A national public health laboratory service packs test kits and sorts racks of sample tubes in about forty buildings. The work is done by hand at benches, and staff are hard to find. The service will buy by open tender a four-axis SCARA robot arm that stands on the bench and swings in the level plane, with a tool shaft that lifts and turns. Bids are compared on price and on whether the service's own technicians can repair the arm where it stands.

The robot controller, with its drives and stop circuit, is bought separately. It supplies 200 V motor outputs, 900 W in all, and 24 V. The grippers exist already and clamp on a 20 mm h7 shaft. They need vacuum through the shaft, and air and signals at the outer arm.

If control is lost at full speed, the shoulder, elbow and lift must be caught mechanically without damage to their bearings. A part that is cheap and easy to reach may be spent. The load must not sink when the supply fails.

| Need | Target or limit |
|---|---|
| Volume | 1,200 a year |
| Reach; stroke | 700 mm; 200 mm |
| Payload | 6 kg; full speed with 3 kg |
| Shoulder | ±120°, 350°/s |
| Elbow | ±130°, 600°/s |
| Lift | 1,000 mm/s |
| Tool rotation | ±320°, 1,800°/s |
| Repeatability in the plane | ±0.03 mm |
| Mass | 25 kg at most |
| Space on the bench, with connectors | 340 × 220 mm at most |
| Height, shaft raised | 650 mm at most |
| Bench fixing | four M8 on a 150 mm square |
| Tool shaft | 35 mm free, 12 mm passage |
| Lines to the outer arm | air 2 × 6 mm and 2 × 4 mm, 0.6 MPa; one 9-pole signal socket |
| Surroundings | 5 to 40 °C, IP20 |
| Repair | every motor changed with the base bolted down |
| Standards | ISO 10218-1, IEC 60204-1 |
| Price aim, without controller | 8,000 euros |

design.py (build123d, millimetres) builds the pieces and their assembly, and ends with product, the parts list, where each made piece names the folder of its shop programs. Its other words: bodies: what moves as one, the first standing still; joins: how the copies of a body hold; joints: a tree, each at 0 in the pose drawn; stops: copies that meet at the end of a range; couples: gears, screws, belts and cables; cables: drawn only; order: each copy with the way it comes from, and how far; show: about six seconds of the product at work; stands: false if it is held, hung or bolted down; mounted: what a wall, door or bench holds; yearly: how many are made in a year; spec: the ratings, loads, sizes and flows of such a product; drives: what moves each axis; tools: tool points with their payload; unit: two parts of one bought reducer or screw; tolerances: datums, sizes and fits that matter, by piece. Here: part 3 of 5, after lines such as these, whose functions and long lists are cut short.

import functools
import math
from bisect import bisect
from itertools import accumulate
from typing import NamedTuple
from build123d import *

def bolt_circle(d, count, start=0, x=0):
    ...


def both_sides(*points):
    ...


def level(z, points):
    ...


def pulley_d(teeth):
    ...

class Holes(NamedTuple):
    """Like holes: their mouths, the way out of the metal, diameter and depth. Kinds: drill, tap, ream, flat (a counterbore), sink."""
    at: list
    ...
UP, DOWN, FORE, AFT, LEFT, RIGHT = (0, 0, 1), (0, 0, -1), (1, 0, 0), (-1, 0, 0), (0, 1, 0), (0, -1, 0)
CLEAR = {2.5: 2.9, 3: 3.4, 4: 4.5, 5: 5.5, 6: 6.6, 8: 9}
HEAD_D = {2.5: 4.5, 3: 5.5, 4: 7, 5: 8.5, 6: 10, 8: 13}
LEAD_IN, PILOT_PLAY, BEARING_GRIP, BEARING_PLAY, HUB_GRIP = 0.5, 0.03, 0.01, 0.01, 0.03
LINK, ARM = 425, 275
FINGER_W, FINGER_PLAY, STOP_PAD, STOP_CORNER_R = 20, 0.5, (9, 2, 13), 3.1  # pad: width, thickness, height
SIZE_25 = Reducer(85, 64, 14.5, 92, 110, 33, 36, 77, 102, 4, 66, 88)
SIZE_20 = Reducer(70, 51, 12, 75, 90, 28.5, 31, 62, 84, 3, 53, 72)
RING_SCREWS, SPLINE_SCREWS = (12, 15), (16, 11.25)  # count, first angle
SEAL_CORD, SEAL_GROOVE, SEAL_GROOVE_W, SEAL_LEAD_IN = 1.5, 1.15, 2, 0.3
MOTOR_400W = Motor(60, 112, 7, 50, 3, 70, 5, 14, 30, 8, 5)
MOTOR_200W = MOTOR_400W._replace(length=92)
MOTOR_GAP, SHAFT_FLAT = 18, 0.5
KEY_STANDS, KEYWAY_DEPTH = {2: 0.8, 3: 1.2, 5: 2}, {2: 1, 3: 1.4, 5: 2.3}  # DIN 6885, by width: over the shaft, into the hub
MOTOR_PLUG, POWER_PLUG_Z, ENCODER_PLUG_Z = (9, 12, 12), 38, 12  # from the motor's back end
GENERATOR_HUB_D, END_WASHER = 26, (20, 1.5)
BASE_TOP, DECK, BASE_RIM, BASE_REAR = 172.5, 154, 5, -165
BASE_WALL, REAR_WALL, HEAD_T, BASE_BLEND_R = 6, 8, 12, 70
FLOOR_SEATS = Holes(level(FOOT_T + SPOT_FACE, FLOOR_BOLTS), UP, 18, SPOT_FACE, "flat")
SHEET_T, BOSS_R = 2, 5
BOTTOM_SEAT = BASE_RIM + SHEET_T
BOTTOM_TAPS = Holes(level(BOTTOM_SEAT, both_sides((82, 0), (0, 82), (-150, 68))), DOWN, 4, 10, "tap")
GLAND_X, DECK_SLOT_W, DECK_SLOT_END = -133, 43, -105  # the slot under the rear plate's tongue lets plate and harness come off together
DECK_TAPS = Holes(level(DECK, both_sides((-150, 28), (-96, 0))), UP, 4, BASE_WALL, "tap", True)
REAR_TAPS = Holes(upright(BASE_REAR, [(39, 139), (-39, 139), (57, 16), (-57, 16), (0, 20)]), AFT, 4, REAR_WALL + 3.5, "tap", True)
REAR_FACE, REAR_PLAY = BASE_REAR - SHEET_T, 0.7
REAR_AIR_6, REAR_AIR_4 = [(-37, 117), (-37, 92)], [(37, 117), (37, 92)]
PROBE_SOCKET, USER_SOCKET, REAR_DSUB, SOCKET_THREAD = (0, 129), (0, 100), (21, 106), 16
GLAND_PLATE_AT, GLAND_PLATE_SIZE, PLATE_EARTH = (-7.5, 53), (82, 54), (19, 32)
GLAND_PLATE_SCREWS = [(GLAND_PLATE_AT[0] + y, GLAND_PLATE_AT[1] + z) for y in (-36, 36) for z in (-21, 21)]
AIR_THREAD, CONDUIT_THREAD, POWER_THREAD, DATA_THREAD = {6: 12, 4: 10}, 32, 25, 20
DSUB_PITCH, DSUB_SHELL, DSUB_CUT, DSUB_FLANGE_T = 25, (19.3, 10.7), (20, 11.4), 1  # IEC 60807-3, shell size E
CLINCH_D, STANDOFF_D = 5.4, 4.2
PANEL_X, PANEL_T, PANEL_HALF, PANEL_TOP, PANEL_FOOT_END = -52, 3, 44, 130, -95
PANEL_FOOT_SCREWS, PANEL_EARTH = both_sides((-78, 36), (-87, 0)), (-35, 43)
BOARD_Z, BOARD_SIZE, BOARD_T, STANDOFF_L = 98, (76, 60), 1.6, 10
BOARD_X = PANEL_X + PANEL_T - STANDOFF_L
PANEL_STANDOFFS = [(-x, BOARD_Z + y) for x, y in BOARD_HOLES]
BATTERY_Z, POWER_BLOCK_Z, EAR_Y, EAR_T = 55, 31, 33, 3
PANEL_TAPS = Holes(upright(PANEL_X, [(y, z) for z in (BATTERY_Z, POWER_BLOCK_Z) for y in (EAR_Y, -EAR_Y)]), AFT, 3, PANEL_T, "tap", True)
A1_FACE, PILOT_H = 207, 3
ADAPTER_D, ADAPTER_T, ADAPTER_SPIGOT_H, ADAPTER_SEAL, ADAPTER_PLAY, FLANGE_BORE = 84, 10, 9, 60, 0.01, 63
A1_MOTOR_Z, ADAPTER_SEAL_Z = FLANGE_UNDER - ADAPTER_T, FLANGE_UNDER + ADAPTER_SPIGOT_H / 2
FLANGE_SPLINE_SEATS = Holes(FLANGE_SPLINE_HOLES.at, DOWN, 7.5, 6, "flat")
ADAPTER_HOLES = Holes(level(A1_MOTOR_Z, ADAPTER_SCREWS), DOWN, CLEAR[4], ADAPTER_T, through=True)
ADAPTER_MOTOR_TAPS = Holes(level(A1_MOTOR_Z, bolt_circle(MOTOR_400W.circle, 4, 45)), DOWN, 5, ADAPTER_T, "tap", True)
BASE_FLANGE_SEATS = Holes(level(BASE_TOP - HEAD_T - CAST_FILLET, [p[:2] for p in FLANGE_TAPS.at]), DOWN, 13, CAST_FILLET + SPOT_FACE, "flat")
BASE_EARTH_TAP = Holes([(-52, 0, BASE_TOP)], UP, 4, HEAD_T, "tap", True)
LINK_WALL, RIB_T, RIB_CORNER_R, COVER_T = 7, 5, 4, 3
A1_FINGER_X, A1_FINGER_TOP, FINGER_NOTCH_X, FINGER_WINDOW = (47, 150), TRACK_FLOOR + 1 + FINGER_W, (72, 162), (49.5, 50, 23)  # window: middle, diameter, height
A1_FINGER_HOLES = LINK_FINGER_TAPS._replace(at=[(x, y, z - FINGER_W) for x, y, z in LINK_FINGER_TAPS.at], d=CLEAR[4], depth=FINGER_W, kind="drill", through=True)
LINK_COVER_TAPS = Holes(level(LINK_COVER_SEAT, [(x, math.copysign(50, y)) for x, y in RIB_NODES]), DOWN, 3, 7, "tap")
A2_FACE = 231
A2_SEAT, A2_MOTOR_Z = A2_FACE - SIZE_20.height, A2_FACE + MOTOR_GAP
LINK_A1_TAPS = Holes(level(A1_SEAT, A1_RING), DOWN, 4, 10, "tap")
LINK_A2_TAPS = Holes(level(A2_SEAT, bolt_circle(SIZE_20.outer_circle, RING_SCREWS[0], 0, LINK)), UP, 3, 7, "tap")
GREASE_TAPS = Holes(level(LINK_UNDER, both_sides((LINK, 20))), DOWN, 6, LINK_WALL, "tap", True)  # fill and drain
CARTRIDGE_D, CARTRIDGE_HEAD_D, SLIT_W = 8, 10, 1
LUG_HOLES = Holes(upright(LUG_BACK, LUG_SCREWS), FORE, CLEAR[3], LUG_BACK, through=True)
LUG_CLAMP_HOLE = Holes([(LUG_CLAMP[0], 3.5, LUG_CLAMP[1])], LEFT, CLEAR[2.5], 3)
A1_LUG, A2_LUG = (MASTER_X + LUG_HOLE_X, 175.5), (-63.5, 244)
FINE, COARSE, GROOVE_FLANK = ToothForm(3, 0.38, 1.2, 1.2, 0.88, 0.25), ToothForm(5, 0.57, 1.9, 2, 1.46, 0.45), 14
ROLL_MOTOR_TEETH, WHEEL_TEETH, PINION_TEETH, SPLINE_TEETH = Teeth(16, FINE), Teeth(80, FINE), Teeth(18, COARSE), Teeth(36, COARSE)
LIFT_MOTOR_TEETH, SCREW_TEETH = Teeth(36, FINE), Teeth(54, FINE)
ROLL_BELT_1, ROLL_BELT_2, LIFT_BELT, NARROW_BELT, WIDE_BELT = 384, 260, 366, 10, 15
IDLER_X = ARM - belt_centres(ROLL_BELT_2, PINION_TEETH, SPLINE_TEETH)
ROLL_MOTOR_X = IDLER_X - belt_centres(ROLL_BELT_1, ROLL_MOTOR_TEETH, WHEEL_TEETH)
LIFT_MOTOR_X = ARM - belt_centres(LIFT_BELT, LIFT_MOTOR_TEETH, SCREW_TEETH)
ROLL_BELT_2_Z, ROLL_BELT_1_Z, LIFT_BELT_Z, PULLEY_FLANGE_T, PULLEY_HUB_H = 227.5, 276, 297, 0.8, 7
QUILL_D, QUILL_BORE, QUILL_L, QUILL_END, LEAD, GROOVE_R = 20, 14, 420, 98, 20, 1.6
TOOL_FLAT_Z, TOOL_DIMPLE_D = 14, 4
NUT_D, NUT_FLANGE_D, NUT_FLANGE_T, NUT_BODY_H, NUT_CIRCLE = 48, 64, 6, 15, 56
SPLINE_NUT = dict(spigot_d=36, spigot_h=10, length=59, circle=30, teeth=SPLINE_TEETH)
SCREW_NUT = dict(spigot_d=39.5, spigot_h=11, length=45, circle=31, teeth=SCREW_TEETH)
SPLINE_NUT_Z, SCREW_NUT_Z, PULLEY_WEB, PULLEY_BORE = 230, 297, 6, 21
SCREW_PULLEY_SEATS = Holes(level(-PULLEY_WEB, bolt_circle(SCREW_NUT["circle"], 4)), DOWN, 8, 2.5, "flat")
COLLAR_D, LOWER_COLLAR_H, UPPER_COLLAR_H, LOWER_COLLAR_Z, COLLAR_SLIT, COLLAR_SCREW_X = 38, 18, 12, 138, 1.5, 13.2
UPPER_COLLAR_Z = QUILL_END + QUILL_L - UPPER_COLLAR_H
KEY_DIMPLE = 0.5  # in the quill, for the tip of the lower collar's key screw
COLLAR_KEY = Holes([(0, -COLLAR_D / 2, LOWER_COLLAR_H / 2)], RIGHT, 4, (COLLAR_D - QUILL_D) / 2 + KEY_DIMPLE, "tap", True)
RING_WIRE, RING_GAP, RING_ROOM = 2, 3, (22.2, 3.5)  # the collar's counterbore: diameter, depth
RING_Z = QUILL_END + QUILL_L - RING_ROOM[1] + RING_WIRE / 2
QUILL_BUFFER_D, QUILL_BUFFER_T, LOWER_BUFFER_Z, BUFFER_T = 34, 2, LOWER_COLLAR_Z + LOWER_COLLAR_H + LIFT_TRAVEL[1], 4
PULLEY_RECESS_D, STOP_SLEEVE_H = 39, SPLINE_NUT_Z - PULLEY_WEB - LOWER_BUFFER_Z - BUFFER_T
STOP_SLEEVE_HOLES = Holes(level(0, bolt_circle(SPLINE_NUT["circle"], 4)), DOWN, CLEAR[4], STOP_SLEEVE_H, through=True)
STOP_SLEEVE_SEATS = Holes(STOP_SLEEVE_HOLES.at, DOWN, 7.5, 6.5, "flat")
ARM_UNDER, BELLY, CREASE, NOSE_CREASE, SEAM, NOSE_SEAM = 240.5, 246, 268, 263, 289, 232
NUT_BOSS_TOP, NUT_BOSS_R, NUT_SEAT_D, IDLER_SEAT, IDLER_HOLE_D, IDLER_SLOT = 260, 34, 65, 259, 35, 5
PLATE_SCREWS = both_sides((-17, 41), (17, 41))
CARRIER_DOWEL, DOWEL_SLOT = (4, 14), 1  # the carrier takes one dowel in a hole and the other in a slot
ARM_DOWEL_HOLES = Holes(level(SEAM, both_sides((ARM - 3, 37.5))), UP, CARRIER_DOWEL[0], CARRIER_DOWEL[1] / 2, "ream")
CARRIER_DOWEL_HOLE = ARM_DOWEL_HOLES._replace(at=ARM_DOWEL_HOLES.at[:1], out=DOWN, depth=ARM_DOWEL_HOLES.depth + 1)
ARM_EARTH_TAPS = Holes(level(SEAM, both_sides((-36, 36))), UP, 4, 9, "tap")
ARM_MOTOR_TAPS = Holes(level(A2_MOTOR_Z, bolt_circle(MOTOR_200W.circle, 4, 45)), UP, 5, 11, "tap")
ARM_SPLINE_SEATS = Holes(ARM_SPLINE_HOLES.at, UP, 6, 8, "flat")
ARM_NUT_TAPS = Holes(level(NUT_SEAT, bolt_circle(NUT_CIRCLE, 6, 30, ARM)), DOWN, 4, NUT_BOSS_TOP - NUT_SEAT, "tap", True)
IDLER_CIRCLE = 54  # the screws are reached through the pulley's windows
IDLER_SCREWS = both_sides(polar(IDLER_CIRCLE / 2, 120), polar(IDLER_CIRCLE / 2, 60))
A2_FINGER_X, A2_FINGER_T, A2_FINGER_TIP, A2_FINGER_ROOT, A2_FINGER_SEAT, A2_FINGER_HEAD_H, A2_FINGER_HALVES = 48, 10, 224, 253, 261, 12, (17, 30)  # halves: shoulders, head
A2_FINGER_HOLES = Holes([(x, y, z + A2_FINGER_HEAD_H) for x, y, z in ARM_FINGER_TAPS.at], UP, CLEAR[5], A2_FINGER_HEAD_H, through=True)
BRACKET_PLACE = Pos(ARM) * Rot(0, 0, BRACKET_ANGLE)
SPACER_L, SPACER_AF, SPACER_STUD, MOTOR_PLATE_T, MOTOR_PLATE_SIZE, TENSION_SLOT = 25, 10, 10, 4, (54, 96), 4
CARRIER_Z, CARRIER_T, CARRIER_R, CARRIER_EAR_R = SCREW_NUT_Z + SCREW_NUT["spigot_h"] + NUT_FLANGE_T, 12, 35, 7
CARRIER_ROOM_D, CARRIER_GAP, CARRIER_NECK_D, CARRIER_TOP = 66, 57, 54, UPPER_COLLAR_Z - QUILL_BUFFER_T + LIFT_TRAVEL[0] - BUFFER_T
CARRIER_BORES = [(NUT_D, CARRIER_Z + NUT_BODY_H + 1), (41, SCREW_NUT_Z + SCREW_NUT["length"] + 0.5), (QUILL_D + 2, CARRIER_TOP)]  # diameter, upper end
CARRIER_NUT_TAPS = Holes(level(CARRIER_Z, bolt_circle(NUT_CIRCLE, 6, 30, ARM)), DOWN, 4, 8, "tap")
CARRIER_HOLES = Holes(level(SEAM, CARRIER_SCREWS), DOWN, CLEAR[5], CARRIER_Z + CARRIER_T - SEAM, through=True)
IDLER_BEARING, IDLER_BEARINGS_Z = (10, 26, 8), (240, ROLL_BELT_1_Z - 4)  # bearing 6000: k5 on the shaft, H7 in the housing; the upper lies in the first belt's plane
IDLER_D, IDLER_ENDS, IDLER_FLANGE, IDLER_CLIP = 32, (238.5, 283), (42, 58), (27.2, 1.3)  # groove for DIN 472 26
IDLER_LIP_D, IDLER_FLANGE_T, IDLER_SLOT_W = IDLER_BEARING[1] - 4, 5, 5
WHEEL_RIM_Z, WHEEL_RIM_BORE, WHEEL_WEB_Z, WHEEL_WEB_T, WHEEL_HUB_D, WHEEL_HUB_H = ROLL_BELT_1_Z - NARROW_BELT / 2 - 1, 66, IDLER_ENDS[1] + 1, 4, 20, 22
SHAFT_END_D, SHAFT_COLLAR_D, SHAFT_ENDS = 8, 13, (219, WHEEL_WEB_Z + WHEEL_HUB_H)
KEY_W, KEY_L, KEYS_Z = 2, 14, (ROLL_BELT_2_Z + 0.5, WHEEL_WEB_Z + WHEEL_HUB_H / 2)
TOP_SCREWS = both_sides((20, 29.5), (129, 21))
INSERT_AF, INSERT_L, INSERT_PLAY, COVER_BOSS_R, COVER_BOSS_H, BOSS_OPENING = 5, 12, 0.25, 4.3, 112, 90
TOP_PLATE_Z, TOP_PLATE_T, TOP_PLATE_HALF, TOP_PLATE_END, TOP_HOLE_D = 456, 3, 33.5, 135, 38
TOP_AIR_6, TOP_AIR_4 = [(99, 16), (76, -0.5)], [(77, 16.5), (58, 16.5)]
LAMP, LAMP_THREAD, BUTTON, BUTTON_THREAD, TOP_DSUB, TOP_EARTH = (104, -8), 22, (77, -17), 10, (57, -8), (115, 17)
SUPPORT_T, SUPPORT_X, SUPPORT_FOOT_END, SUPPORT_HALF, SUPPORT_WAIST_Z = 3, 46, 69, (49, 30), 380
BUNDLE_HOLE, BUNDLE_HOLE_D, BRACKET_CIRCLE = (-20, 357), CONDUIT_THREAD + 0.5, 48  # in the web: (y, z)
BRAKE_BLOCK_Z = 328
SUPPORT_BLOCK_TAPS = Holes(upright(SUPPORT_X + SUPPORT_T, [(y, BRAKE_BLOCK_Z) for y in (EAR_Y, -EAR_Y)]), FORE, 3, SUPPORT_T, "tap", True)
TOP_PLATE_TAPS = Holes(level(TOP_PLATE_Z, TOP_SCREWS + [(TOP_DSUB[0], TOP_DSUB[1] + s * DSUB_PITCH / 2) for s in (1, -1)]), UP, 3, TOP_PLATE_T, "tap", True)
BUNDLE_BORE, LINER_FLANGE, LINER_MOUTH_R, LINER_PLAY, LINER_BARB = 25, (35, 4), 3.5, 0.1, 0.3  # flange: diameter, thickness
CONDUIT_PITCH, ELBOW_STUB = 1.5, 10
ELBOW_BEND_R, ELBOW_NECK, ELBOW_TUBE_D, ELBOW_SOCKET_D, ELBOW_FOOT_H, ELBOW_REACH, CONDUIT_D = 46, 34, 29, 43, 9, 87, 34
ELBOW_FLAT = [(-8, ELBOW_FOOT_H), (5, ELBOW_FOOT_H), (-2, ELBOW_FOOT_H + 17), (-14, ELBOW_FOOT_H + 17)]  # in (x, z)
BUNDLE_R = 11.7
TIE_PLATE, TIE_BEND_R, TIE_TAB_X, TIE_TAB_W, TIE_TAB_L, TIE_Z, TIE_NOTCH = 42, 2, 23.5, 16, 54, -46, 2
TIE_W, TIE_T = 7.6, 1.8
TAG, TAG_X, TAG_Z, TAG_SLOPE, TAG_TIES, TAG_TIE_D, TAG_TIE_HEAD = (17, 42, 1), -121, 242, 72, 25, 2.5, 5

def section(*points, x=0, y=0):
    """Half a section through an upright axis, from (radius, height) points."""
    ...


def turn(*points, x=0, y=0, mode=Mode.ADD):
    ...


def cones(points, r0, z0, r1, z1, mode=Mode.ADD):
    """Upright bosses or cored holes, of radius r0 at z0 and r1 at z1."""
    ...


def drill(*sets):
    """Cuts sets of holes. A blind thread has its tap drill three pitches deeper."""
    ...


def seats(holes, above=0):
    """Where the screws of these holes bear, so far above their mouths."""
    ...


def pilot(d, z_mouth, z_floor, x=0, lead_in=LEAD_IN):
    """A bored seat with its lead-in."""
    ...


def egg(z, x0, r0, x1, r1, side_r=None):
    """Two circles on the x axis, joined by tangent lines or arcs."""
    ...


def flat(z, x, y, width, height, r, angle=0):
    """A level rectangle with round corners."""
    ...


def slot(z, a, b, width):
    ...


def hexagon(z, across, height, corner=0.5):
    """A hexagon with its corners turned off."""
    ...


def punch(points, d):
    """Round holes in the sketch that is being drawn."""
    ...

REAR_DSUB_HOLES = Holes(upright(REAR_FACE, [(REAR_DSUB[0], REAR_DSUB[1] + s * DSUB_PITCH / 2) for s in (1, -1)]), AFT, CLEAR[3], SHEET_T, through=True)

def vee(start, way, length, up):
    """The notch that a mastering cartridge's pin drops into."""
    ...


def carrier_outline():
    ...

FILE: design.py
def dowel_slot():
    """The slot's floor."""
    x, y, z = ARM_DOWEL_HOLES.at[1]
    return slot(z + CARRIER_DOWEL_HOLE.depth, (x, y - DOWEL_SLOT / 2), (x, y + DOWEL_SLOT / 2), CARRIER_DOWEL[0] + BEARING_PLAY)


def make_nut_carrier():
    """Stands on two cheeks and is dowelled in line with the spline nut's bore; its neck takes the upper collar's blow past the turning nut."""
    with BuildPart() as carrier:
        extrude(Pos(0, 0, SEAM) * carrier_outline(), CARRIER_HOLES.depth, dir=UP)
        cones([(ARM, 0)], CARRIER_NECK_D / 2, CARRIER_Z, CARRIER_NECK_D / 2, CARRIER_TOP)
        cones([(ARM, 0)], CARRIER_ROOM_D / 2, SEAM, CARRIER_ROOM_D / 2, CARRIER_Z, Mode.SUBTRACT)
        with Locations((ARM, 0, SEAM)):
            Box(3 * CARRIER_R, CARRIER_GAP, 2 * (CARRIER_Z - SEAM), mode=Mode.SUBTRACT)
        for d, end in CARRIER_BORES:
            pilot(d, CARRIER_Z, end, ARM)
        extrude(dowel_slot(), CARRIER_DOWEL_HOLE.depth, dir=DOWN, mode=Mode.SUBTRACT)
        drill(CARRIER_NUT_TAPS, CARRIER_HOLES, CARRIER_DOWEL_HOLE)
    return carrier.part


IDLER_CLIP_Z = IDLER_BEARINGS_Z[1] + IDLER_BEARING[2] + 0.2
IDLER_BORE = IDLER_BEARING[1] + BEARING_PLAY


def idler_slots(z):
    return [slot(z, (x - IDLER_SLOT / 2, y), (x + IDLER_SLOT / 2, y), IDLER_SLOT_W) for x, y in IDLER_SCREWS]


def make_idler_housing():
    """Slides in its slots toward the quill to take the second belt; a force gauge on the flange's front edge pushes it back."""
    (d, width), (z0, z1), r = IDLER_CLIP, IDLER_ENDS, IDLER_D / 2
    with BuildPart() as housing:
        extrude(flat(IDLER_SEAT, 0, 0, *IDLER_FLANGE, 5), IDLER_FLANGE_T, dir=UP)
        turn((0, z0), (r - LEAD_IN, z0), (r, z0 + LEAD_IN), (r, z1), (0, z1))
        pilot(IDLER_BORE, z1, IDLER_BEARINGS_Z[0])
        cones([(0, 0)], IDLER_LIP_D / 2, z0, IDLER_LIP_D / 2, z1, Mode.SUBTRACT)
        cones([(0, 0)], d / 2, IDLER_CLIP_Z, d / 2, IDLER_CLIP_Z + width, Mode.SUBTRACT)
        extrude(idler_slots(IDLER_SEAT), IDLER_FLANGE_T, dir=UP, mode=Mode.SUBTRACT)
    return housing.part


def idler_spacer_profile():
    """Lies between the two outer rings, so that the circlip holds both."""
    bore, r, z0, z1 = IDLER_LIP_D / 2, IDLER_BEARING[1] / 2 - 0.05, IDLER_BEARINGS_Z[0] + IDLER_BEARING[2], IDLER_BEARINGS_Z[1]
    return [(bore, z0), (r, z0), (r, z1), (bore, z1)]


def make_idler_spacer():
    with BuildPart() as spacer:
        revolve(section(*idler_spacer_profile()), Axis.Z)
    return spacer.part


def idler_shaft_profile():
    """Pinion and pulley are pressed on its ends, up to their shoulders."""
    end, seat, collar, c = (SHAFT_END_D + HUB_GRIP) / 2, (IDLER_BEARING[0] + BEARING_GRIP / 2) / 2, SHAFT_COLLAR_D / 2, LEAD_IN
    (z0, z1), low, high = SHAFT_ENDS, ROLL_BELT_2_Z + (WIDE_BELT + 1) / 2 + PULLEY_FLANGE_T, WHEEL_WEB_Z
    b0, b1 = IDLER_BEARINGS_Z[0] + IDLER_BEARING[2], IDLER_BEARINGS_Z[1]
    return [(0, z0), (end - c, z0), (end, z0 + c), (end, low), (seat - 0.3, low), (seat, low + 0.3), (seat, b0), (collar, b0), (collar, b1), (seat, b1),
            (seat, high - 0.3), (seat - 0.3, high), (end, high), (end, z1 - c), (end - c, z1), (0, z1)]


KEY_FLOOR = KEY_W - KEY_STANDS[KEY_W] - SHAFT_END_D / 2


def key_outline(z, short=0):
    """A parallel key on the floor of its seat, tight (P9) in shaft and hub."""
    with BuildSketch(Plane.YZ.offset(KEY_FLOOR)) as outline:
        with Locations((0, z)):
            SlotOverall(KEY_L - short, KEY_W, rotation=90)
    return outline.sketch.face()


def keyway(bore, key, angle=0):
    Box(bore / 2 + KEYWAY_DEPTH[key], key, 80, rotation=(0, 0, angle), align=(Align.MIN, Align.CENTER, Align.CENTER), mode=Mode.SUBTRACT)


def make_idler_shaft():
    with BuildPart() as shaft:
        revolve(section(*idler_shaft_profile()), Axis.Z)
        for z in KEYS_Z:
            extrude(key_outline(z), KEY_W, dir=AFT, mode=Mode.SUBTRACT)
    return shaft.part


@functools.cache
def toothed(teeth):
    """The section of a GT3 pulley: round roots, flared flanks and rounded tips."""
    r, form = pulley_d(teeth) / 2, teeth.form
    centre = r - form.depth + form.root_r
    with BuildSketch() as groove:
        with BuildLine():
            root = CenterArc((centre, 0), form.root_r, 90 + GROOVE_FLANK, 180 - 2 * GROOVE_FLANK)
            Polyline(root @ 1, root @ 1 + root % 1, root @ 0 - root % 0, root @ 0)
        make_face()
    with BuildSketch() as outline:
        Circle(r)
        with PolarLocations(0, teeth.count):
            add(groove.sketch, mode=Mode.SUBTRACT)
        fillet([v for v in outline.vertices() if math.hypot(v.X, v.Y) > r - 0.01], form.tip_r)
    return outline.face()


def cut_teeth(teeth, z0, z1):
    extrude(Pos(0, 0, z0) * toothed(teeth), z1 - z0, dir=UP, mode=Mode.INTERSECT)


def nut_pulley_profile(nut, width):
    """From the nut's end face: the web lies under it, the rim reaches up round its spigot."""
    r, spigot, top = pulley_d(nut["teeth"]) / 2, (nut["spigot_d"] + PILOT_PLAY) / 2, 5.5
    bottom = top - width
    under = [(PULLEY_BORE / 2, -PULLEY_WEB), (PULLEY_RECESS_D / 2, -PULLEY_WEB), (PULLEY_RECESS_D / 2, bottom)] if bottom < -PULLEY_WEB else [(PULLEY_BORE / 2, bottom)]
    return [*under, (r, bottom), (r, top), (spigot + LEAD_IN, top), (spigot, top - LEAD_IN), (spigot, 0), (PULLEY_BORE / 2, 0)]


def nut_pulley_holes(nut):
    return Holes(level(0, bolt_circle(nut["circle"], 4)), UP, CLEAR[4], PULLEY_WEB, through=True)


SPLINE_PULLEY_W, SCREW_PULLEY_W = WIDE_BELT + 1.5, NARROW_BELT + 1.5


def nut_pulley(nut, width, *more_holes):
    profile = nut_pulley_profile(nut, width)
    with BuildPart() as pulley:
        revolve(section(*profile), Axis.Z)
        cut_teeth(nut["teeth"], min(z for _, z in profile), max(z for _, z in profile))
        drill(nut_pulley_holes(nut), *more_holes)
    return pulley.part


def make_spline_pulley():
    return nut_pulley(SPLINE_NUT, SPLINE_PULLEY_W)


def stop_sleeve_profile():
    r, bore = (PULLEY_RECESS_D - 2 * PILOT_PLAY) / 2, PULLEY_BORE / 2
    return [(bore, 0), (r, 0), (r, STOP_SLEEVE_H - LEAD_IN), (r - LEAD_IN, STOP_SLEEVE_H), (bore, STOP_SLEEVE_H)]


def make_stop_sleeve():
    """Takes the lower collar's blow to the spline nut, past the nose cover."""
    with BuildPart() as sleeve:
        revolve(section(*stop_sleeve_profile()), Axis.Z)
        drill(STOP_SLEEVE_HOLES, STOP_SLEEVE_SEATS)
    return sleeve.part


def make_screw_pulley():
    return nut_pulley(SCREW_NUT, SCREW_PULLEY_W, SCREW_PULLEY_SEATS)


def wheel_profile():
    """Dished: its rim reaches down round the housing's upper bearing."""
    r, rim, hub, bore, web_top, top = pulley_d(WHEEL_TEETH) / 2, WHEEL_RIM_BORE / 2, WHEEL_HUB_D / 2, SHAFT_END_D / 2, WHEEL_WEB_Z + WHEEL_WEB_T, WHEEL_WEB_Z + WHEEL_HUB_H
    return [(bore + 0.3, WHEEL_WEB_Z), (rim, WHEEL_WEB_Z), (rim, WHEEL_RIM_Z), (r, WHEEL_RIM_Z), (r, web_top), (hub, web_top), (hub, top - LEAD_IN), (hub - LEAD_IN, top), (bore, top), (bore, WHEEL_WEB_Z + 0.3)]


WHEEL_WINDOWS = Holes(level(WHEEL_WEB_Z + WHEEL_WEB_T, bolt_circle(IDLER_CIRCLE, 6)), UP, 11, WHEEL_WEB_T, through=True)


def make_idler_pulley():
    with BuildPart() as wheel:
        revolve(section(*wheel_profile()), Axis.Z)
        cut_teeth(WHEEL_TEETH, WHEEL_RIM_Z, SHAFT_ENDS[1])
        with Locations((0, 0, WHEEL_WEB_Z)):
            keyway(SHAFT_END_D, KEY_W, 180)
        drill(WHEEL_WINDOWS)
    return wheel.part


# Stop collars

def collar_profile(height, room=None):
    """With room, a counterbore for the wire ring."""
    r, bore, c = COLLAR_D / 2, QUILL_D / 2, LEAD_IN
    mouth = [(bore, room[1]), (room[0] / 2, room[1]), (room[0] / 2, 0)] if room else [(bore, c), (bore + c, 0)]
    return [(r - c, 0), (r, c), (r, height - c), (r - c, height), (bore + c, height), (bore, height - c), *mouth]


def collar_holes(height):
    """Seat, clearance and thread of the tangential screw."""
    seat = 5.5
    return (Holes([(COLLAR_SCREW_X, COLLAR_D / 2, height / 2)], LEFT, 7.5, COLLAR_D / 2 - seat, "flat"), Holes([(COLLAR_SCREW_X, seat, height / 2)], LEFT, CLEAR[4], seat - 0.5),
            Holes([(COLLAR_SCREW_X, 0, height / 2)], LEFT, 4, 15, "tap", True))


def collar(height, room=None):
    revolve(section(*collar_profile(height, room)), Axis.Z)
    Box(COLLAR_D, COLLAR_SLIT, 3 * height, align=(Align.MIN, Align.CENTER, Align.CENTER), mode=Mode.SUBTRACT)
    drill(*collar_holes(height))


def make_upper_collar():
    with BuildPart() as upper:
        collar(UPPER_COLLAR_H, RING_ROOM)
    return upper.part


def make_lower_collar():
    with BuildPart() as lower:
        collar(LOWER_COLLAR_H)
        vee((0, COLLAR_D / 2, -1), UP, LOWER_COLLAR_H + 2, LEFT)
        drill(COLLAR_KEY)
    return lower.part


# Bought drives

def spline_taps(size):
    return Holes(level(0, bolt_circle(size.spline_circle, *SPLINE_SCREWS)), DOWN, size.screw, 2.25 * size.screw + 0.5, "flat")


def ring_holes(size):
    return Holes(level(size.height, bolt_circle(size.outer_circle, *RING_SCREWS)), UP, CLEAR[size.screw], size.height - size.spline_t, through=True)


def seal_groove(bore, z0, z1):
    turn((bore / 2 - 0.2, z0), (bore / 2 - 0.2 + SEAL_GROOVE_W, z0), (bore / 2 - 0.2 + SEAL_GROOVE_W, z1), (bore / 2 - 0.2, z1), mode=Mode.SUBTRACT)


def race(r, z0, z1):
    """The line on which the two rings of a bearing meet."""
    z, ridge = (z0 + z1) / 2, min((z1 - z0) / 6, 1.8)
    return [(r, z0), (r, z - ridge), (r + ridge, z), (r, z + ridge), (r, z1)]


def make_circular_spline(size):
    teeth, r, z = size.teeth_d / 2, size.spline_d / 2 - PILOT_PLAY / 2, size.spline_t + 0.5
    with BuildPart() as spline:
        turn((teeth, 0), (r - 0.3, 0), (r, 0.3), (r, z), *race(size.race_d / 2, z, size.hat_z - 0.5), (teeth + 1.5, size.hat_z - 0.5), (teeth + 1.5, z), (teeth, z))
        seal_groove(size.spline_seal, 0, SEAL_GROOVE)
        drill(spline_taps(size))
    return spline.part


def make_output_ring(size):
    r = (size.outer_d - PILOT_PLAY) / 2
    with BuildPart() as ring:
        turn(*race(size.race_d / 2 + 0.04, size.spline_t, size.hat_z), (r, size.hat_z), (r, size.spline_t))
        drill(ring_holes(size))
    return ring.part


def make_flexspline(size):
    out, bore, rim, r, z = size.teeth_d / 2 - 0.05, size.teeth_d / 2 - 0.9, size.race_d / 2 - 3.5, (size.outer_d - PILOT_PLAY) / 2, size.hat_z
    with BuildPart() as hat:
        turn((bore, 0.5), (out, 0.5), (out, z), (r, z), (r, size.height - 0.3), (r - 0.3, size.height), (rim, size.height), (rim, z + 0.7), (bore, z + 0.7))
        seal_groove(size.hat_seal, size.height - SEAL_GROOVE, size.height)
        drill(ring_holes(size))
    return hat.part


def generator_end(gap):
    """Where the shaft washer bears, with the motor's face so far under the circular spline's."""
    return MOTOR_400W.shaft_l + 0.5 - gap


def make_wave_generator(size, gap):
    """Hub, Oldham coupling, cam and bearing are drawn as one"""
    bore, hub, cam, start, end = MOTOR_400W.shaft_d / 2, GENERATOR_HUB_D / 2, size.teeth_d / 2 - 0.95, MOTOR_400W.shoulder - gap, generator_end(gap)
    with BuildPart() as generator:
        turn((bore, start), (hub, start), (hub, end), (bore, end))
        turn((hub - 2.5, 2), (hub, 2), (hub, 3), (cam - 7, 3), (cam - 7, 1), (cam, 1), (cam, 10), (cam - 7, 10), (cam - 7, 8), (hub - 2.5, 8))
        keyway(MOTOR_400W.shaft_d, MOTOR_400W.key)
    return generator.part


def motor_plug(motor, from_back, side):
    """The middle of a plug on the motor's side."""
    return Vector(-(motor.square + MOTOR_PLUG[0]) / 2, side * motor.square / 8, from_back - motor.length)


def rotor_profile(motor, play=0):
    journal, magnets, back = motor.shaft_d * 0.6 + play, motor.square / 4 + 10 * play, 8 - motor.length - play
    return [(0, back), (journal, back), (journal, 36 - motor.length - 10 * play), (magnets, 36 - motor.length - 10 * play), (magnets, -14 + 10 * play), (journal, -14 + 10 * play)]


def make_motor(motor):
    screws, cap = bolt_circle(motor.circle, 4, 45), 22
    with BuildPart() as case:
        with BuildSketch():
            Rectangle(motor.square, motor.square)
            Circle(motor.square * 2 / 3, mode=Mode.INTERSECT)
            punch(screws, CLEAR[motor.screw])
        extrude(amount=-motor.flange_t)
        with BuildSketch(Plane.XY.offset(-motor.flange_t)):
            Rectangle(motor.square, motor.square)
            with Locations(*bolt_circle(motor.circle + 8, 4, 45)):
                Circle(HEAD_D[motor.screw] / 2 + 4.6, mode=Mode.SUBTRACT)
        extrude(amount=motor.flange_t + cap - motor.length)
        with BuildSketch(Plane.XY.offset(cap - motor.length)):
            Rectangle(motor.square, motor.square)
            Circle(motor.circle / 2 - HEAD_D[motor.screw] / 2 + 0.2, mode=Mode.INTERSECT)
            punch(screws, HEAD_D[motor.screw] + 1.2)
        extrude(amount=-cap)
        cones([(0, 0)], (motor.pilot_d - PILOT_PLAY) / 2, 0, (motor.pilot_d - PILOT_PLAY) / 2, motor.pilot_h)
        for from_back, side in ((POWER_PLUG_Z, 1), (ENCODER_PLUG_Z, -1)):
            with Locations(motor_plug(motor, from_back, side) + Vector(2, 0, 0)):
                Box(MOTOR_PLUG[0] + 4, *MOTOR_PLUG[1:])
        room = rotor_profile(motor, 0.03)
        turn(*room, (room[-1][0], 5), (0, 5), mode=Mode.SUBTRACT)
    return case.part


def make_rotor(motor):
    body, r, shoulder = rotor_profile(motor), (motor.shaft_d - 0.01) / 2, motor.shoulder
    with BuildPart() as rotor:
        turn(*body, (body[-1][0], shoulder), (r, shoulder), (r, motor.shaft_l - LEAD_IN), (r - LEAD_IN, motor.shaft_l), (0, motor.shaft_l))
        if motor.key:
            with Locations((0, 0, shoulder + 2)):
                Box(motor.shaft_d / 2 + KEY_STANDS[motor.key], motor.key - 0.02, motor.shaft_l - shoulder - 4, align=(Align.MIN, Align.CENTER, Align.MIN))
        else:
            with Locations((motor.shaft_d / 2 - SHAFT_FLAT, 0, shoulder + 1)):
                Box(5, 10, motor.shaft_l, align=(Align.MIN, Align.CENTER, Align.MIN), mode=Mode.SUBTRACT)
        if motor.shaft_d > 10:
            drill(shaft_tap(motor))
    return rotor.part


def shaft_tap(motor):
    return Holes([(0, 0, motor.shaft_l)], UP, 5, 13, "flat")


def pulley_tap(teeth, belt, hub_d):
    """The set screw's hole in the hub."""
    return Holes([(hub_d / 2, 0, (belt + 1 + PULLEY_HUB_H) / 2 + PULLEY_FLANGE_T)], FORE, 4, hub_d / 2 - 3, "tap", True)


def make_flanged_pulley(teeth, belt, hub_d, key=0, key_angle=0):
    r, half, bore = pulley_d(teeth) / 2, (belt + 1) / 2, SHAFT_END_D / 2
    with BuildPart() as pulley:
        turn((bore, -half), (r, -half), (r, half), (bore, half))
        cut_teeth(teeth, -half, half)
        for z in (half, -half - PULLEY_FLANGE_T):
            turn((bore, z), (r + 2, z), (r + 2, z + PULLEY_FLANGE_T), (bore, z + PULLEY_FLANGE_T))
        if hub_d:
            z = half + PULLEY_FLANGE_T
            turn((bore, z), (hub_d / 2, z), (hub_d / 2, z + PULLEY_HUB_H), (bore, z + PULLEY_HUB_H))
            drill(pulley_tap(teeth, belt, hub_d))
        if key:
            keyway(SHAFT_END_D, key, key_angle)
    return pulley.part


def make_belt(x0, teeth0, x1, teeth1, width):
    """The belt's back and cords; its teeth are left off"""
    with BuildPart() as belt:
        for grow, mode in ((teeth0.form.back, Mode.ADD), (0, Mode.SUBTRACT)):
            extrude(egg(0, x0, pulley_d(teeth0) / 2 + grow, x1, pulley_d(teeth1) / 2 + grow), width / 2, both=True, mode=mode)
    return belt.part


SPLINE_TRACKS = bolt_circle(QUILL_D + 1, 4, 45)

def make_quill():
    r, start, key = QUILL_D / 2 - 0.005, LOWER_COLLAR_Z - QUILL_END + 12, LOWER_COLLAR_Z - QUILL_END + LOWER_COLLAR_H / 2
    track = Edge.make_helix(LEAD, LEAD, QUILL_D / 2 + 0.5)
    groove = Solid.sweep(Face(Wire.make_circle(GROOVE_R - 0.1, Plane(track @ 0, z_dir=LEFT))), Wire([track]), is_frenet=True)
    with BuildPart() as quill:
        turn((QUILL_BORE / 2, 0), (r - LEAD_IN, 0), (r, LEAD_IN), (r, QUILL_L - LEAD_IN), (r - LEAD_IN, QUILL_L), (QUILL_BORE / 2, QUILL_L))
        add([Pos(0, 0, start + k * LEAD) * Rot(0, 0, 20) * groove for k in range((QUILL_L - start - 5) // LEAD)], mode=Mode.SUBTRACT)
        cones(SPLINE_TRACKS, GROOVE_R, -1, GROOVE_R, QUILL_L + 1, Mode.SUBTRACT)
        with Locations((0, r, TOOL_FLAT_Z)):  # flat for the tool's clamp screw
            Box(12, 1.6, 10, mode=Mode.SUBTRACT)
        with Locations(Plane((QUILL_D / 2, 0, TOOL_FLAT_Z), z_dir=AFT)):  # dimple for the tool's cone point screw
            Cone(TOOL_DIMPLE_D / 2, 0, TOOL_DIMPLE_D / 2, align=(Align.CENTER, Align.CENTER, Align.MIN), mode=Mode.SUBTRACT)
        drill(Holes([(0, QUILL_D / 2, key)], LEFT, 4.2, KEY_DIMPLE, "flat"))
        with Locations((0, 0, RING_Z - QUILL_END)):
            Torus(QUILL_D / 2, RING_WIRE / 2 + 0.02, mode=Mode.SUBTRACT)
    return quill.part


def make_wire_ring():
    with BuildPart() as ring:
        Torus(QUILL_D / 2, RING_WIRE / 2)
        Box(QUILL_D, RING_GAP, 2 * RING_WIRE, align=(Align.MIN, Align.CENTER, Align.CENTER), mode=Mode.SUBTRACT)
    return ring.part


def nut_taps(nut):
    return Holes(level(0, bolt_circle(nut["circle"], 4)), DOWN, 4, 8, "flat")


def nut_race(nut, play=0):
    return race(20.5 + play, nut["spigot_h"], nut["spigot_h"] + NUT_FLANGE_T + NUT_BODY_H)


def make_nut(nut, splined):
    bore, spigot, line, tail = QUILL_D / 2 + 0.03, nut["spigot_d"] / 2, nut_race(nut), 16 if splined else 19.5
    with BuildPart() as body:
        turn((bore, 0), (spigot - 0.3, 0), (spigot, 0.3), (spigot, nut["spigot_h"]), *line, (tail, line[-1][1]), (tail, nut["length"]), (bore, nut["length"]))
        if splined:
            cones(SPLINE_TRACKS, GROOVE_R - 0.03, 3, GROOVE_R - 0.03, nut["length"] - 3)
        drill(nut_taps(nut))
    return body.part


def make_nut_ring(nut):
    line, r = nut_race(nut, 0.04), (NUT_D - PILOT_PLAY) / 2
    z0, z1 = line[0][1], line[-1][1]
    with BuildPart() as ring:
        turn(*line, (r, z1), (r, z0 + NUT_FLANGE_T), (NUT_FLANGE_D / 2, z0 + NUT_FLANGE_T), (NUT_FLANGE_D / 2, z0))
        drill(Holes(level(z0, bolt_circle(NUT_CIRCLE, 6, 30)), DOWN, CLEAR[4], NUT_FLANGE_T, "flat"))
    return ring.part


def make_bearing_ring(size, outer):
    bore, outside, width = size
    track = bore + 0.32 * (outside - bore)
    return make_ring(track + 0.6, outside, width) if outer else make_ring(bore, track, width)


def make_ring(bore, outside, height, gap=0):
    """Washers, buffers and, with a gap, circlips."""
    with BuildPart() as ring:
        with BuildSketch():
            Circle(outside / 2)
            Circle(bore / 2, mode=Mode.SUBTRACT)
            if gap:
                Rectangle(outside, gap, align=(Align.MIN, Align.CENTER), mode=Mode.SUBTRACT)
        extrude(amount=height)
    return ring.part


def make_o_ring(bore):
    with BuildPart() as ring:
        Torus((bore + SEAL_CORD) / 2, SEAL_CORD / 2)
    return ring.part


def make_key():
    """Drawn in its place on a shaft about z."""
    with BuildPart() as key:
        extrude(key_outline(0, 0.2), KEY_W, dir=AFT)
    return key.part


def make_stop_pad():
    with BuildPart() as pad:
        Box(*STOP_PAD, align=(Align.MIN, Align.CENTER, Align.MIN))
    return pad.part


def spacer_tap():
    return Holes([(0, 0, SPACER_L)], UP, 5, 13, "flat")


def make_spacer():
    with BuildPart() as spacer:
        hexagon(0, SPACER_AF, SPACER_L)
        turn(*shank(5, SPACER_STUD), (2.5, 0), (0, 0))
        drill(spacer_tap())
    return spacer.part


def make_dowel(d, length):
    r, c = d / 2, 0.1 * d
    with BuildPart() as dowel:
        turn((0, 0), (r - c, 0), (r, c), (r, length - c), (r - c, length), (0, length))
    return dowel.part


def make_bundle_tie():
    """Drawn in its place on the tie bracket, round the tab and the bundle."""
    x, back, half = TIE_TAB_X - BUNDLE_R, TIE_TAB_X + SHEET_T, TIE_TAB_W / 2 - TIE_NOTCH
    angle = math.degrees(math.atan2(half, back - x) + math.acos(BUNDLE_R / math.hypot(half, back - x)))
    with BuildSketch(Plane.XY.offset(TIE_Z)) as held:
        with BuildLine():
            arc = CenterArc((x, 0), BUNDLE_R, angle, 360 - 2 * angle)
            Polyline(arc @ 1, (back, -half), (back, half), arc @ 0)
        make_face()
    with BuildPart() as tie:
        extrude(offset(held.sketch, TIE_T, mode=Mode.PRIVATE), TIE_W / 2, both=True)
        extrude(held.sketch, TIE_W, both=True, mode=Mode.SUBTRACT)
        with Locations((back + 0.5, 0, TIE_Z)):
            Box(7, 10, TIE_W + 4, align=(Align.MIN, Align.CENTER, Align.CENTER))
    return tie.part


def make_conduit_tag():
    """Drawn on the conduit, along z; a tongue at each end lies under a tie."""
    width, length, t = TAG
    with BuildPart() as tag:
        with BuildSketch(Plane.XZ):
            RectangleRounded(width, length, 2)
            RectangleRounded(width / 2, 2 * (TAG_TIES + TAG_TIE_D), 1)
        extrude(amount=CONDUIT_D)
        Cylinder(CONDUIT_D / 2 + t, 2 * length, mode=Mode.INTERSECT)
        Cylinder(CONDUIT_D / 2, 2 * length, mode=Mode.SUBTRACT)
    return tag.part


def make_grommet():
    """Drawn from the face that its lip lies on; it lines the web and the tie bracket."""
    r, length = BUNDLE_HOLE_D / 2, SUPPORT_T + SHEET_T + 2
    with BuildPart() as grommet:
        turn((r - 1.5, -1.5), (r + 3, -1.5), (r + 3, 0), (r + 0.3, 0), (r + 0.3, length), (r - 1.5, length))
    return grommet.part


# Bought fittings: the panel's face is z = 0, the outside is up

def make_conduit_gland():
    r = CONDUIT_THREAD / 2
    with BuildPart() as gland:
        turn((0, -12), (r, -12), (r, 0), (22, 0), (22, 6), (27, 6.5), (27, 9), (22, 9.5), (22, 22), (26.5, 22), (26.5, 28.5), (25, 30.5), (0, 30.5))
        hexagon(0, 47, 4.5)
        hexagon(11, 48, 15, 1.5)
        turn((0, -13), (BUNDLE_BORE / 2 + 2, -13), (BUNDLE_BORE / 2, -11), (BUNDLE_BORE / 2, 12), (CONDUIT_D / 2 + 0.5, 12), (CONDUIT_D / 2 + 2.5, 33), (0, 33), mode=Mode.SUBTRACT)
    return gland.part


def make_elbow():
    """Drawn from its foot; the socket points to -x."""
    r, stub, tube, bore, z = ELBOW_SOCKET_D / 2, CONDUIT_THREAD / 2, ELBOW_TUBE_D / 2, BUNDLE_BORE / 2, ELBOW_FOOT_H + ELBOW_NECK
    length, socket = ELBOW_REACH - ELBOW_NECK, Plane((-ELBOW_NECK, 0, z), x_dir=UP, z_dir=AFT)
    with BuildPart() as cup:
        turn((0, 0), (tube + 0.5, 0), (r - 0.5, 10), (r - 0.5, length - 6), (r - 2, length - 6), (r - 2, length - 4.5), (r + 0.5, length - 4.5), (r + 0.5, length - 3),
             (r - 2, length - 3), (r - 2, length - 2), (r + 0.5, length - 2), (r + 0.5, length),
             (CONDUIT_D / 2 + 1.5, length), (CONDUIT_D / 2 + 0.5, 14), (bore + 0.5, 11), (0, 11))
        with Locations((0, 0, length - 13)):  # windows and ribs of the clip that grips the conduit
            with PolarLocations(r, 2):
                Box(5, 20, 6, mode=Mode.SUBTRACT)
            with Locations(*(Rot(0, 0, side + step) * Pos(r - 0.6) for side in (90, 270) for step in (-24, -8, 8, 24))):
                Box(2, 2.5, 13)
    with BuildPart() as elbow:
        turn((0, -ELBOW_STUB), (stub - 1, -ELBOW_STUB), (stub, 1 - ELBOW_STUB), (stub, 0), (r - 3, 0), (r - 3, 2), (r, 2), (r, ELBOW_FOOT_H - 1), (r - 1, ELBOW_FOOT_H), (0, ELBOW_FOOT_H))
        with BuildSketch(Plane.XZ):  # a spanner flat on each side
            Polygon(*ELBOW_FLAT, align=None)
        extrude(amount=tube + 0.3, both=True)
        add(socket * cup.part)
        for radius, arc, mode in ((tube, 85, Mode.ADD), (bore, 90, Mode.SUBTRACT)):
            with BuildSketch(Plane.XY.offset(z - ELBOW_BEND_R)):
                Circle(radius)
            revolve(axis=Axis((-ELBOW_BEND_R, 0, z - ELBOW_BEND_R), RIGHT), revolution_arc=arc, mode=mode)
        turn((0, -ELBOW_STUB), (bore + 1, -ELBOW_STUB), (bore, 1 - ELBOW_STUB), (bore, z - ELBOW_BEND_R), (0, z - ELBOW_BEND_R), mode=Mode.SUBTRACT)
    return elbow.part


SOCKET_OUT, BLACK_CAP, METAL_CAP = 20, (20, 5, 24, 2), (18, 14, 31, 7)  # caps: diameter, from, to, stud
AIR_DEPTH, SOCKET_DEPTH, GLAND_DEPTH, DSUB_DEPTH, LAMP_DEPTH, BUTTON_DEPTH = 14, 14, 10, 10, 22, 20


def make_air_fitting(tube):
    r, bore = AIR_THREAD[tube] / 2, tube / 2
    with BuildPart() as fitting:
        turn((0, -AIR_DEPTH), (r, -AIR_DEPTH), (r, 0), (r - 0.5, 0), (r - 0.5, 9), (bore + 1, 9.5), (bore + 1, 11), (r - 1, 11), (r - 1, 12), (0, 12))
        hexagon(0, 2 * r + 1, 4)
        cones([(0, 0)], bore, -AIR_DEPTH, bore, 12, Mode.SUBTRACT)
    return fitting.part


def make_air_plug(tube):
    r, top = tube / 2, 23 + 2 * tube
    with BuildPart() as plug:
        turn((0, 1), (r, 1), (r, top - 10), (r + 1, top - 9.5), (r + 1, top), (r - 0.8, top), (r - 0.8, top - 6), (0, top - 6))
    return plug.part


def make_lock_nut(thread, across, height=3):
    with BuildPart() as nut:
        hexagon(0, across, height, 0.4)
        Cylinder(thread / 2, 3 * height, mode=Mode.SUBTRACT)
    return nut.part


def make_cable_gland(thread, across, length, cable_d):
    r, bore = across / 2, cable_d / 2
    with BuildPart() as gland:
        turn((0, -GLAND_DEPTH), (thread / 2, -GLAND_DEPTH), (thread / 2, 0), (r - 1.5, 0), (r - 1.5, 11), (r, 11), (r, length - 5), (r - 1, length - 2), (r - 3.5, length), (0, length))
        hexagon(0, across, 5)
        hexagon(12, across, 9, 1)
        cones([(0, 0)], bore, -GLAND_DEPTH, bore, length, Mode.SUBTRACT)
    return gland.part


def make_round_socket():
    r = SOCKET_THREAD / 2
    with BuildPart() as socket:
        turn((0, -SOCKET_DEPTH), (r, -SOCKET_DEPTH), (r, SOCKET_OUT), (r - 2, SOCKET_OUT), (r - 2, 12), (0, 12))
        hexagon(0, 19, 3.5)
    return socket.part


def make_socket_cap(d, z0, z1, stud):
    r, bore = d / 2, SOCKET_THREAD / 2
    with BuildPart() as cap:
        turn((bore, z0), (r, z0), (r, z1 - 1.5), (r - 1.5, z1), (2.5, z1), (1.5, z1 + stud), (0, z1 + stud), (0, SOCKET_OUT), (bore, SOCKET_OUT))
    return cap.part


def make_dsub():
    with BuildPart() as socket:
        extrude(flat(0, 0, 0, 12.5, 30.8, 1.5), DSUB_FLANGE_T, dir=UP)
        extrude(flat(DSUB_FLANGE_T, 0, 0, 7.9, 16.3, 2.5), 6, dir=UP)
        extrude(flat(0, 0, 0, *DSUB_SHELL[::-1], 2.5), DSUB_DEPTH, dir=DOWN)
        drill(Holes(level(DSUB_FLANGE_T, both_sides((0, DSUB_PITCH / 2))), UP, 3.1, DSUB_FLANGE_T, through=True))
        drill(Holes(level(DSUB_FLANGE_T + 6, [((-1) ** k * 1.4, 1.37 * (k - 4)) for k in range(9)]), UP, 1.1, 4, "flat"))
    return socket.part


JACK_POST, JACK_THREAD = (4.75, 5.8, 6), (2.85, 0.635, 4.5)  # across flats, height, stud; 4-40 UNC for the plug's jackscrew: diameter, pitch, depth


def make_jack_post():
    across, height, stud = JACK_POST
    with BuildPart() as post:
        hexagon(0, across, height, 0.3)
        turn(*shank(3, stud), (1.5, 0), (0, 0))
        drill(Holes([(0, 0, height)], UP, JACK_THREAD[0], JACK_THREAD[2], "flat"))
    return post.part


def make_lamp():
    with BuildPart() as lamp:
        with BuildSketch(Plane.XZ):
            with BuildLine():
                Polyline((0, 15), (0, -LAMP_DEPTH), (LAMP_THREAD / 2, -LAMP_DEPTH), (LAMP_THREAD / 2, 0), (14, 0), (14, 5))
                EllipticalCenterArc((0, 5), 14, 10, start_angle=0, arc_size=90)
            make_face()
        revolve(axis=Axis.Z)
    return lamp.part


def make_button():
    r = BUTTON_THREAD / 2
    with BuildPart() as button:
        turn((0, -BUTTON_DEPTH), (r, -BUTTON_DEPTH), (r, 0), (7, 0), (7, 2), (6, 11), (4.5, 11), (4.5, 15), (0, 15))
    return button.part


def make_cartridge():
    r, head = CARTRIDGE_D / 2, CARTRIDGE_HEAD_D / 2
    with BuildPart() as cartridge:
        turn((0, -14), (1.5, -13.5), (1.5, -12.5), (r - 0.5, -12.5), (r, -12), (r, 0), (head, 0), (head, 3.5), (head - 1, 4.5), (2, 4.5), (2, 2.5), (0, 2.5))
    return cartridge.part


BATTERY_BOX, POWER_BLOCK, BRAKE_BLOCK = (20, 56, 18), (24, 56, 22), (16, 56, 12)


def make_eared_box(size):
    with BuildPart() as box:
        extrude(flat(0, 0, 0, size[0], size[1], 2), size[2], dir=UP)
        extrude(slot(0, (0, -EAR_Y), (0, EAR_Y), 10), EAR_T, dir=UP)
        drill(Holes(level(EAR_T, both_sides((0, EAR_Y))), UP, CLEAR[3], EAR_T, through=True))
    return box.part


# Screws

def hex_socket(z, d, depth):
    with BuildSketch(Plane.XY.offset(z)) as key:
        RegularPolygon(0.4 * d, 6, major_radius=False)
    extrude(key.sketch, -depth, mode=Mode.SUBTRACT)


def shank(d, length):
    return [(0, -length), (0.39 * d, -length), (d / 2, 0.12 * d - length)]


@functools.cache
def make_cap_screw(d, length):
    r = HEAD_D[d] / 2
    with BuildPart() as screw:
        turn(*shank(d, length), (d / 2, 0), (r, 0), (r, 0.9 * d), (0.9 * r, d), (0, d))
        hex_socket(d, d, 0.55 * d)
    return screw.part


@functools.cache
def make_button_screw(d, length):
    r, h = 0.95 * d, 0.55 * d
    with BuildPart() as screw:
        turn(*shank(d, length), (d / 2, 0), (r, 0), (r, 0.15 * h), (0.9 * r, 0.4 * h), (0.45 * r, h), (0, h))
        hex_socket(h, 0.7 * d, 0.6 * h)
    return screw.part


@functools.cache
def make_sunk_screw(d, length):
    with BuildPart() as screw:
        turn(*shank(d, length), (d / 2, -0.62 * d), (1.12 * d, 0), (0, 0))
        hex_socket(0, 0.8 * d, 0.44 * d)
    return screw.part


@functools.cache
def make_set_screw(d, length, socket=True):
    with BuildPart() as screw:
        turn(*shank(d, length), (d / 2, 0), (0, 0))
        if socket:
            hex_socket(0, 0.6 * d, 0.4 * length)
    return screw.part


def make_insert():
    with BuildPart() as insert:
        hexagon(0, INSERT_AF, INSERT_L, 0.3)
        Cylinder(1.5, 3 * INSERT_L, mode=Mode.SUBTRACT)
    return insert.part


def make_clinch_nut():
    with BuildPart() as nut:
        turn((2, -0.9), (CLINCH_D / 2, -0.9), (CLINCH_D / 2, 0), (3.95, 0), (3.95, 2), (2, 2))
    return nut.part


# Where things go

FLIP, ARM_AT, QUILL_AT = Rot(180, 0, 0), Pos(LINK), Pos(LINK + ARM)
A1_UNIT, A2_UNIT = Pos(0, 0, A1_FACE), Pos(LINK, 0, A2_FACE) * FLIP
A2_OUTPUT = A2_UNIT * Rot(0, 0, RING_SCREWS[1])
A1_MOTOR, A2_MOTOR = Pos(0, 0, A1_MOTOR_Z), Pos(LINK, 0, A2_MOTOR_Z) * FLIP
ROLL_PLATE, LIFT_PLATE = Pos(LINK + ROLL_MOTOR_X, 0, SEAM), Pos(LINK + LIFT_MOTOR_X, 0, SEAM + SPACER_L)
ROLL_MOTOR, LIFT_MOTOR = (plate * Pos(0, 0, MOTOR_PLATE_T) * FLIP for plate in (ROLL_PLATE, LIFT_PLATE))
IDLER_AT, SPLINE_NUT_AT, SCREW_NUT_AT = Pos(LINK + IDLER_X), Pos(LINK + ARM, 0, SPLINE_NUT_Z), Pos(LINK + ARM, 0, SCREW_NUT_Z)
ROLL_PULLEY, LIFT_PULLEY, PINION = (ROLL_MOTOR_TEETH, NARROW_BELT, 15), (LIFT_MOTOR_TEETH, NARROW_BELT, 19), (PINION_TEETH, WIDE_BELT, 0)  # teeth, belt, hub
ROLL_PULLEY_AT, LIFT_PULLEY_AT = Pos(LINK + ROLL_MOTOR_X, 0, ROLL_BELT_1_Z), Pos(LINK + LIFT_MOTOR_X, 0, LIFT_BELT_Z)
PINION_AT = IDLER_AT * Pos(0, 0, ROLL_BELT_2_Z)
LOWER_COLLAR_AT, UPPER_COLLAR_AT = QUILL_AT * Pos(0, 0, LOWER_COLLAR_Z) * Rot(0, 0, 180), QUILL_AT * Pos(0, 0, UPPER_COLLAR_Z + UPPER_COLLAR_H) * FLIP
LUGS = [Pos(A1_LUG[0], 0, A1_LUG[1]) * Rot(0, 0, 180), Pos(LINK + A2_LUG[0], 0, A2_LUG[1]) * Rot(0, 0, 180)]
BRACKET_AT = ARM_AT * BRACKET_PLACE
CONDUIT_GLAND_AT = Pos(GLAND_X, 0, DECK + SHEET_T)
TIE_BRACKETS = [Pos(GLAND_X, 0, DECK), ARM_AT * Location(Plane((SUPPORT_X, *BUNDLE_HOLE), x_dir=RIGHT, z_dir=FORE))]
TAG_AT = Pos(TAG_X, 0, TAG_Z) * Rot(0, 90 - TAG_SLOPE, 0)
STOP_PADS = [Pos(x, side * (FINGER_W + STOP_PAD[1]) / 2, z) for x, z in ((A1_FINGER_X[0], A1_FINGER_TOP - FINGER_W), (LINK + A2_FINGER_X + A2_FINGER_T / 2 - STOP_PAD[0], A2_FINGER_TIP)) for side in (1, -1)]
BRAKE_BLOCK_AT = ARM_AT * Location(Plane((SUPPORT_X + SUPPORT_T, 0, BRAKE_BLOCK_Z), x_dir=UP, z_dir=FORE))
STOP_SLEEVE_AT = QUILL_AT * Pos(0, 0, LOWER_BUFFER_Z + BUFFER_T)
WINDOW_AT = ARM_AT * Location(Plane((SUPPORT_X + SUPPORT_T, *BUNDLE_HOLE), x_dir=LEFT, z_dir=AFT))
WASHER_T = {4: 0.8, 5: 1, 6: 1.6, 8: 1.6}


def on(place, locations):
    return [place * location for location in locations]


def rear(points, out=0):
    """Places on the rear plate's outer face."""
    return [Location(Plane((REAR_FACE - out, y, z), x_dir=LEFT, z_dir=AFT)) for y, z in points]


def panel(points, out=0, across=RIGHT):
    """Places on the panel's face."""
    return [Location(Plane((PANEL_X - out, y, z), x_dir=across, z_dir=AFT)) for y, z in points]


def top(points, out=0):
    """Places on the top plate's upper face."""
    return [Pos(LINK + x, y, TOP_PLATE_Z + out) for x, y in points]


def behind(locations, thickness):
    return [location * Pos(0, 0, -thickness) * FLIP for location in locations]


def set_screw_seat(place, holes, length, stands=-SHAFT_FLAT):
    """A set screw whose tip bears on the shaft's flat, or on a key that stands over the shaft."""
    return on(place, seats(holes, SHAFT_END_D / 2 + stands + length - holes.at[0][0]))


AIR_PLACES = {6: rear(REAR_AIR_6) + top(TOP_AIR_6), 4: rear(REAR_AIR_4) + top(TOP_AIR_4)}
AIR_NUTS = {6: behind(rear(REAR_AIR_6), SHEET_T) + behind(top(TOP_AIR_6), TOP_PLATE_T), 4: behind(rear(REAR_AIR_4), SHEET_T) + behind(top(TOP_AIR_4), TOP_PLATE_T)}
END_SEATS = [A1_UNIT * Pos(0, 0, generator_end(MOTOR_GAP + ADAPTER_T)), A2_UNIT * Pos(0, 0, generator_end(MOTOR_GAP))]
PLATE_SEATS = [plate * Pos(x, y, MOTOR_PLATE_T) for plate in (ROLL_PLATE, LIFT_PLATE) for x, y in PLATE_SCREWS]
EARTH_SEATS = panel([PANEL_EARTH]) + on(ARM_AT, seats(ARM_EARTH_TAPS)) + behind(seats(BASE_EARTH_TAP), HEAD_T)
EARTH_BOLT_SEATS = rear([PLATE_EARTH], SHEET_T) + top([TOP_EARTH])
EARTH_NUT_SEATS = behind(EARTH_BOLT_SEATS[:1], 2 * SHEET_T) + behind(EARTH_BOLT_SEATS[1:], TOP_PLATE_T)
JACK_POST_SEATS = seats(REAR_DSUB_HOLES, DSUB_FLANGE_T) + on(ARM_AT, seats(TOP_PLATE_TAPS, DSUB_FLANGE_T)[len(TOP_SCREWS):])
FOOT_SEATS = [Pos(x, y, BOTTOM_SEAT + PANEL_T) for x, y in PANEL_FOOT_SCREWS]
FLANGE_SCREW_SEATS, FLOOR_SCREW_SEATS = seats(BASE_FLANGE_SEATS, -BASE_FLANGE_SEATS.depth), seats(FLOOR_SEATS, -FLOOR_SEATS.depth)[2:]
CAP, BUTTON_HEAD, SUNK, SET = "ISO4762", "ISO7380", "ISO10642", "ISO4026"
SCREWS = {  # kind, thread, length, places
    "Bottom plate screw, thread lock": (CAP, 4, 10, seats(BOTTOM_TAPS, SHEET_T)),
    "Rear plate screw, thread lock": (CAP, 4, 10, seats(REAR_TAPS, SHEET_T)),
    "Deck screw, thread lock": (CAP, 4, 8, seats(DECK_TAPS, SHEET_T)),
    "Gland plate screw, thread lock": (CAP, 4, 8, rear(GLAND_PLATE_SCREWS, SHEET_T)),
    "Panel screw, thread lock": (CAP, 4, 8, FOOT_SEATS),
    "Earth screw": (CAP, 4, 8, [seat * Pos(0, 0, WASHER_T[4]) for seat in EARTH_SEATS]),
    "Earth bolt": (CAP, 4, 12, [seat * Pos(0, 0, WASHER_T[4]) for seat in EARTH_BOLT_SEATS]),
    "Board screw": (CAP, 3, 8, panel(PANEL_STANDOFFS, PANEL_X - BOARD_X + BOARD_T)),
    "Block screw": (CAP, 3, 6, seats(PANEL_TAPS, EAR_T) + on(ARM_AT, seats(SUPPORT_BLOCK_TAPS, EAR_T))),
    "Flange screw, thread lock": (CAP, 6, 25, [seat * Pos(0, 0, WASHER_T[6]) for seat in FLANGE_SCREW_SEATS]),
    "A1 spline screw": (CAP, 4, 20, seats(FLANGE_SPLINE_SEATS, -FLANGE_SPLINE_SEATS.depth)),
    "A1 motor screw": (CAP, 5, 16, seats(ADAPTER_MOTOR_TAPS, MOTOR_400W.flange_t)),
    "Adapter screw": (CAP, 4, 20, seats(ADAPTER_HOLES)),
    "A1 ring screw": (CAP, 4, 30, seats(LINK_A1_TAPS, SIZE_25.height - SIZE_25.spline_t)),
    "A1 stop screw, thread lock": (CAP, 4, 30, seats(A1_FINGER_HOLES)),
    "A2 stop screw, thread lock": (CAP, 5, 25, on(ARM_AT, seats(A2_FINGER_HOLES))),
    "Shaft screw, thread lock": (CAP, 5, 12, [seat * Pos(0, 0, END_WASHER[1]) for seat in END_SEATS]),
    "Link cover screw, thread lock": (SUNK, 3, 8, seats(LINK_COVER_TAPS, COVER_T)),
    "Grease plug, thread lock": (SET, 6, 6, seats(GREASE_TAPS)),
    "Lug screw": (CAP, 3, 10, [lug * seat for lug in LUGS for seat in seats(LUG_HOLES)]),

    "Lug clamp screw": (CAP, 2.5, 8, [lug * seat for lug in LUGS for seat in seats(LUG_CLAMP_HOLE)]),
    "A2 ring screw": (CAP, 3, 25, seats(LINK_A2_TAPS, SIZE_20.height - SIZE_20.spline_t)),
    "A2 spline screw": (CAP, 3, 16, on(ARM_AT, seats(ARM_SPLINE_SEATS, -ARM_SPLINE_SEATS.depth))),
    "A2 motor screw": (CAP, 5, 16, on(ARM_AT, seats(ARM_MOTOR_TAPS, MOTOR_200W.flange_t))),
    "Spline nut screw": (CAP, 4, 16, on(ARM_AT, seats(ARM_NUT_TAPS, NUT_FLANGE_T))),
    "Screw nut screw": (CAP, 4, 12, on(ARM_AT, seats(CARRIER_NUT_TAPS, NUT_FLANGE_T))),
    "Spline pulley screw, thread lock": (CAP, 4, 20, on(STOP_SLEEVE_AT, seats(STOP_SLEEVE_SEATS, -STOP_SLEEVE_SEATS.depth))),
    "Screw pulley screw, thread lock": (BUTTON_HEAD, 4, 10, on(SCREW_NUT_AT, seats(SCREW_PULLEY_SEATS, -SCREW_PULLEY_SEATS.depth))),
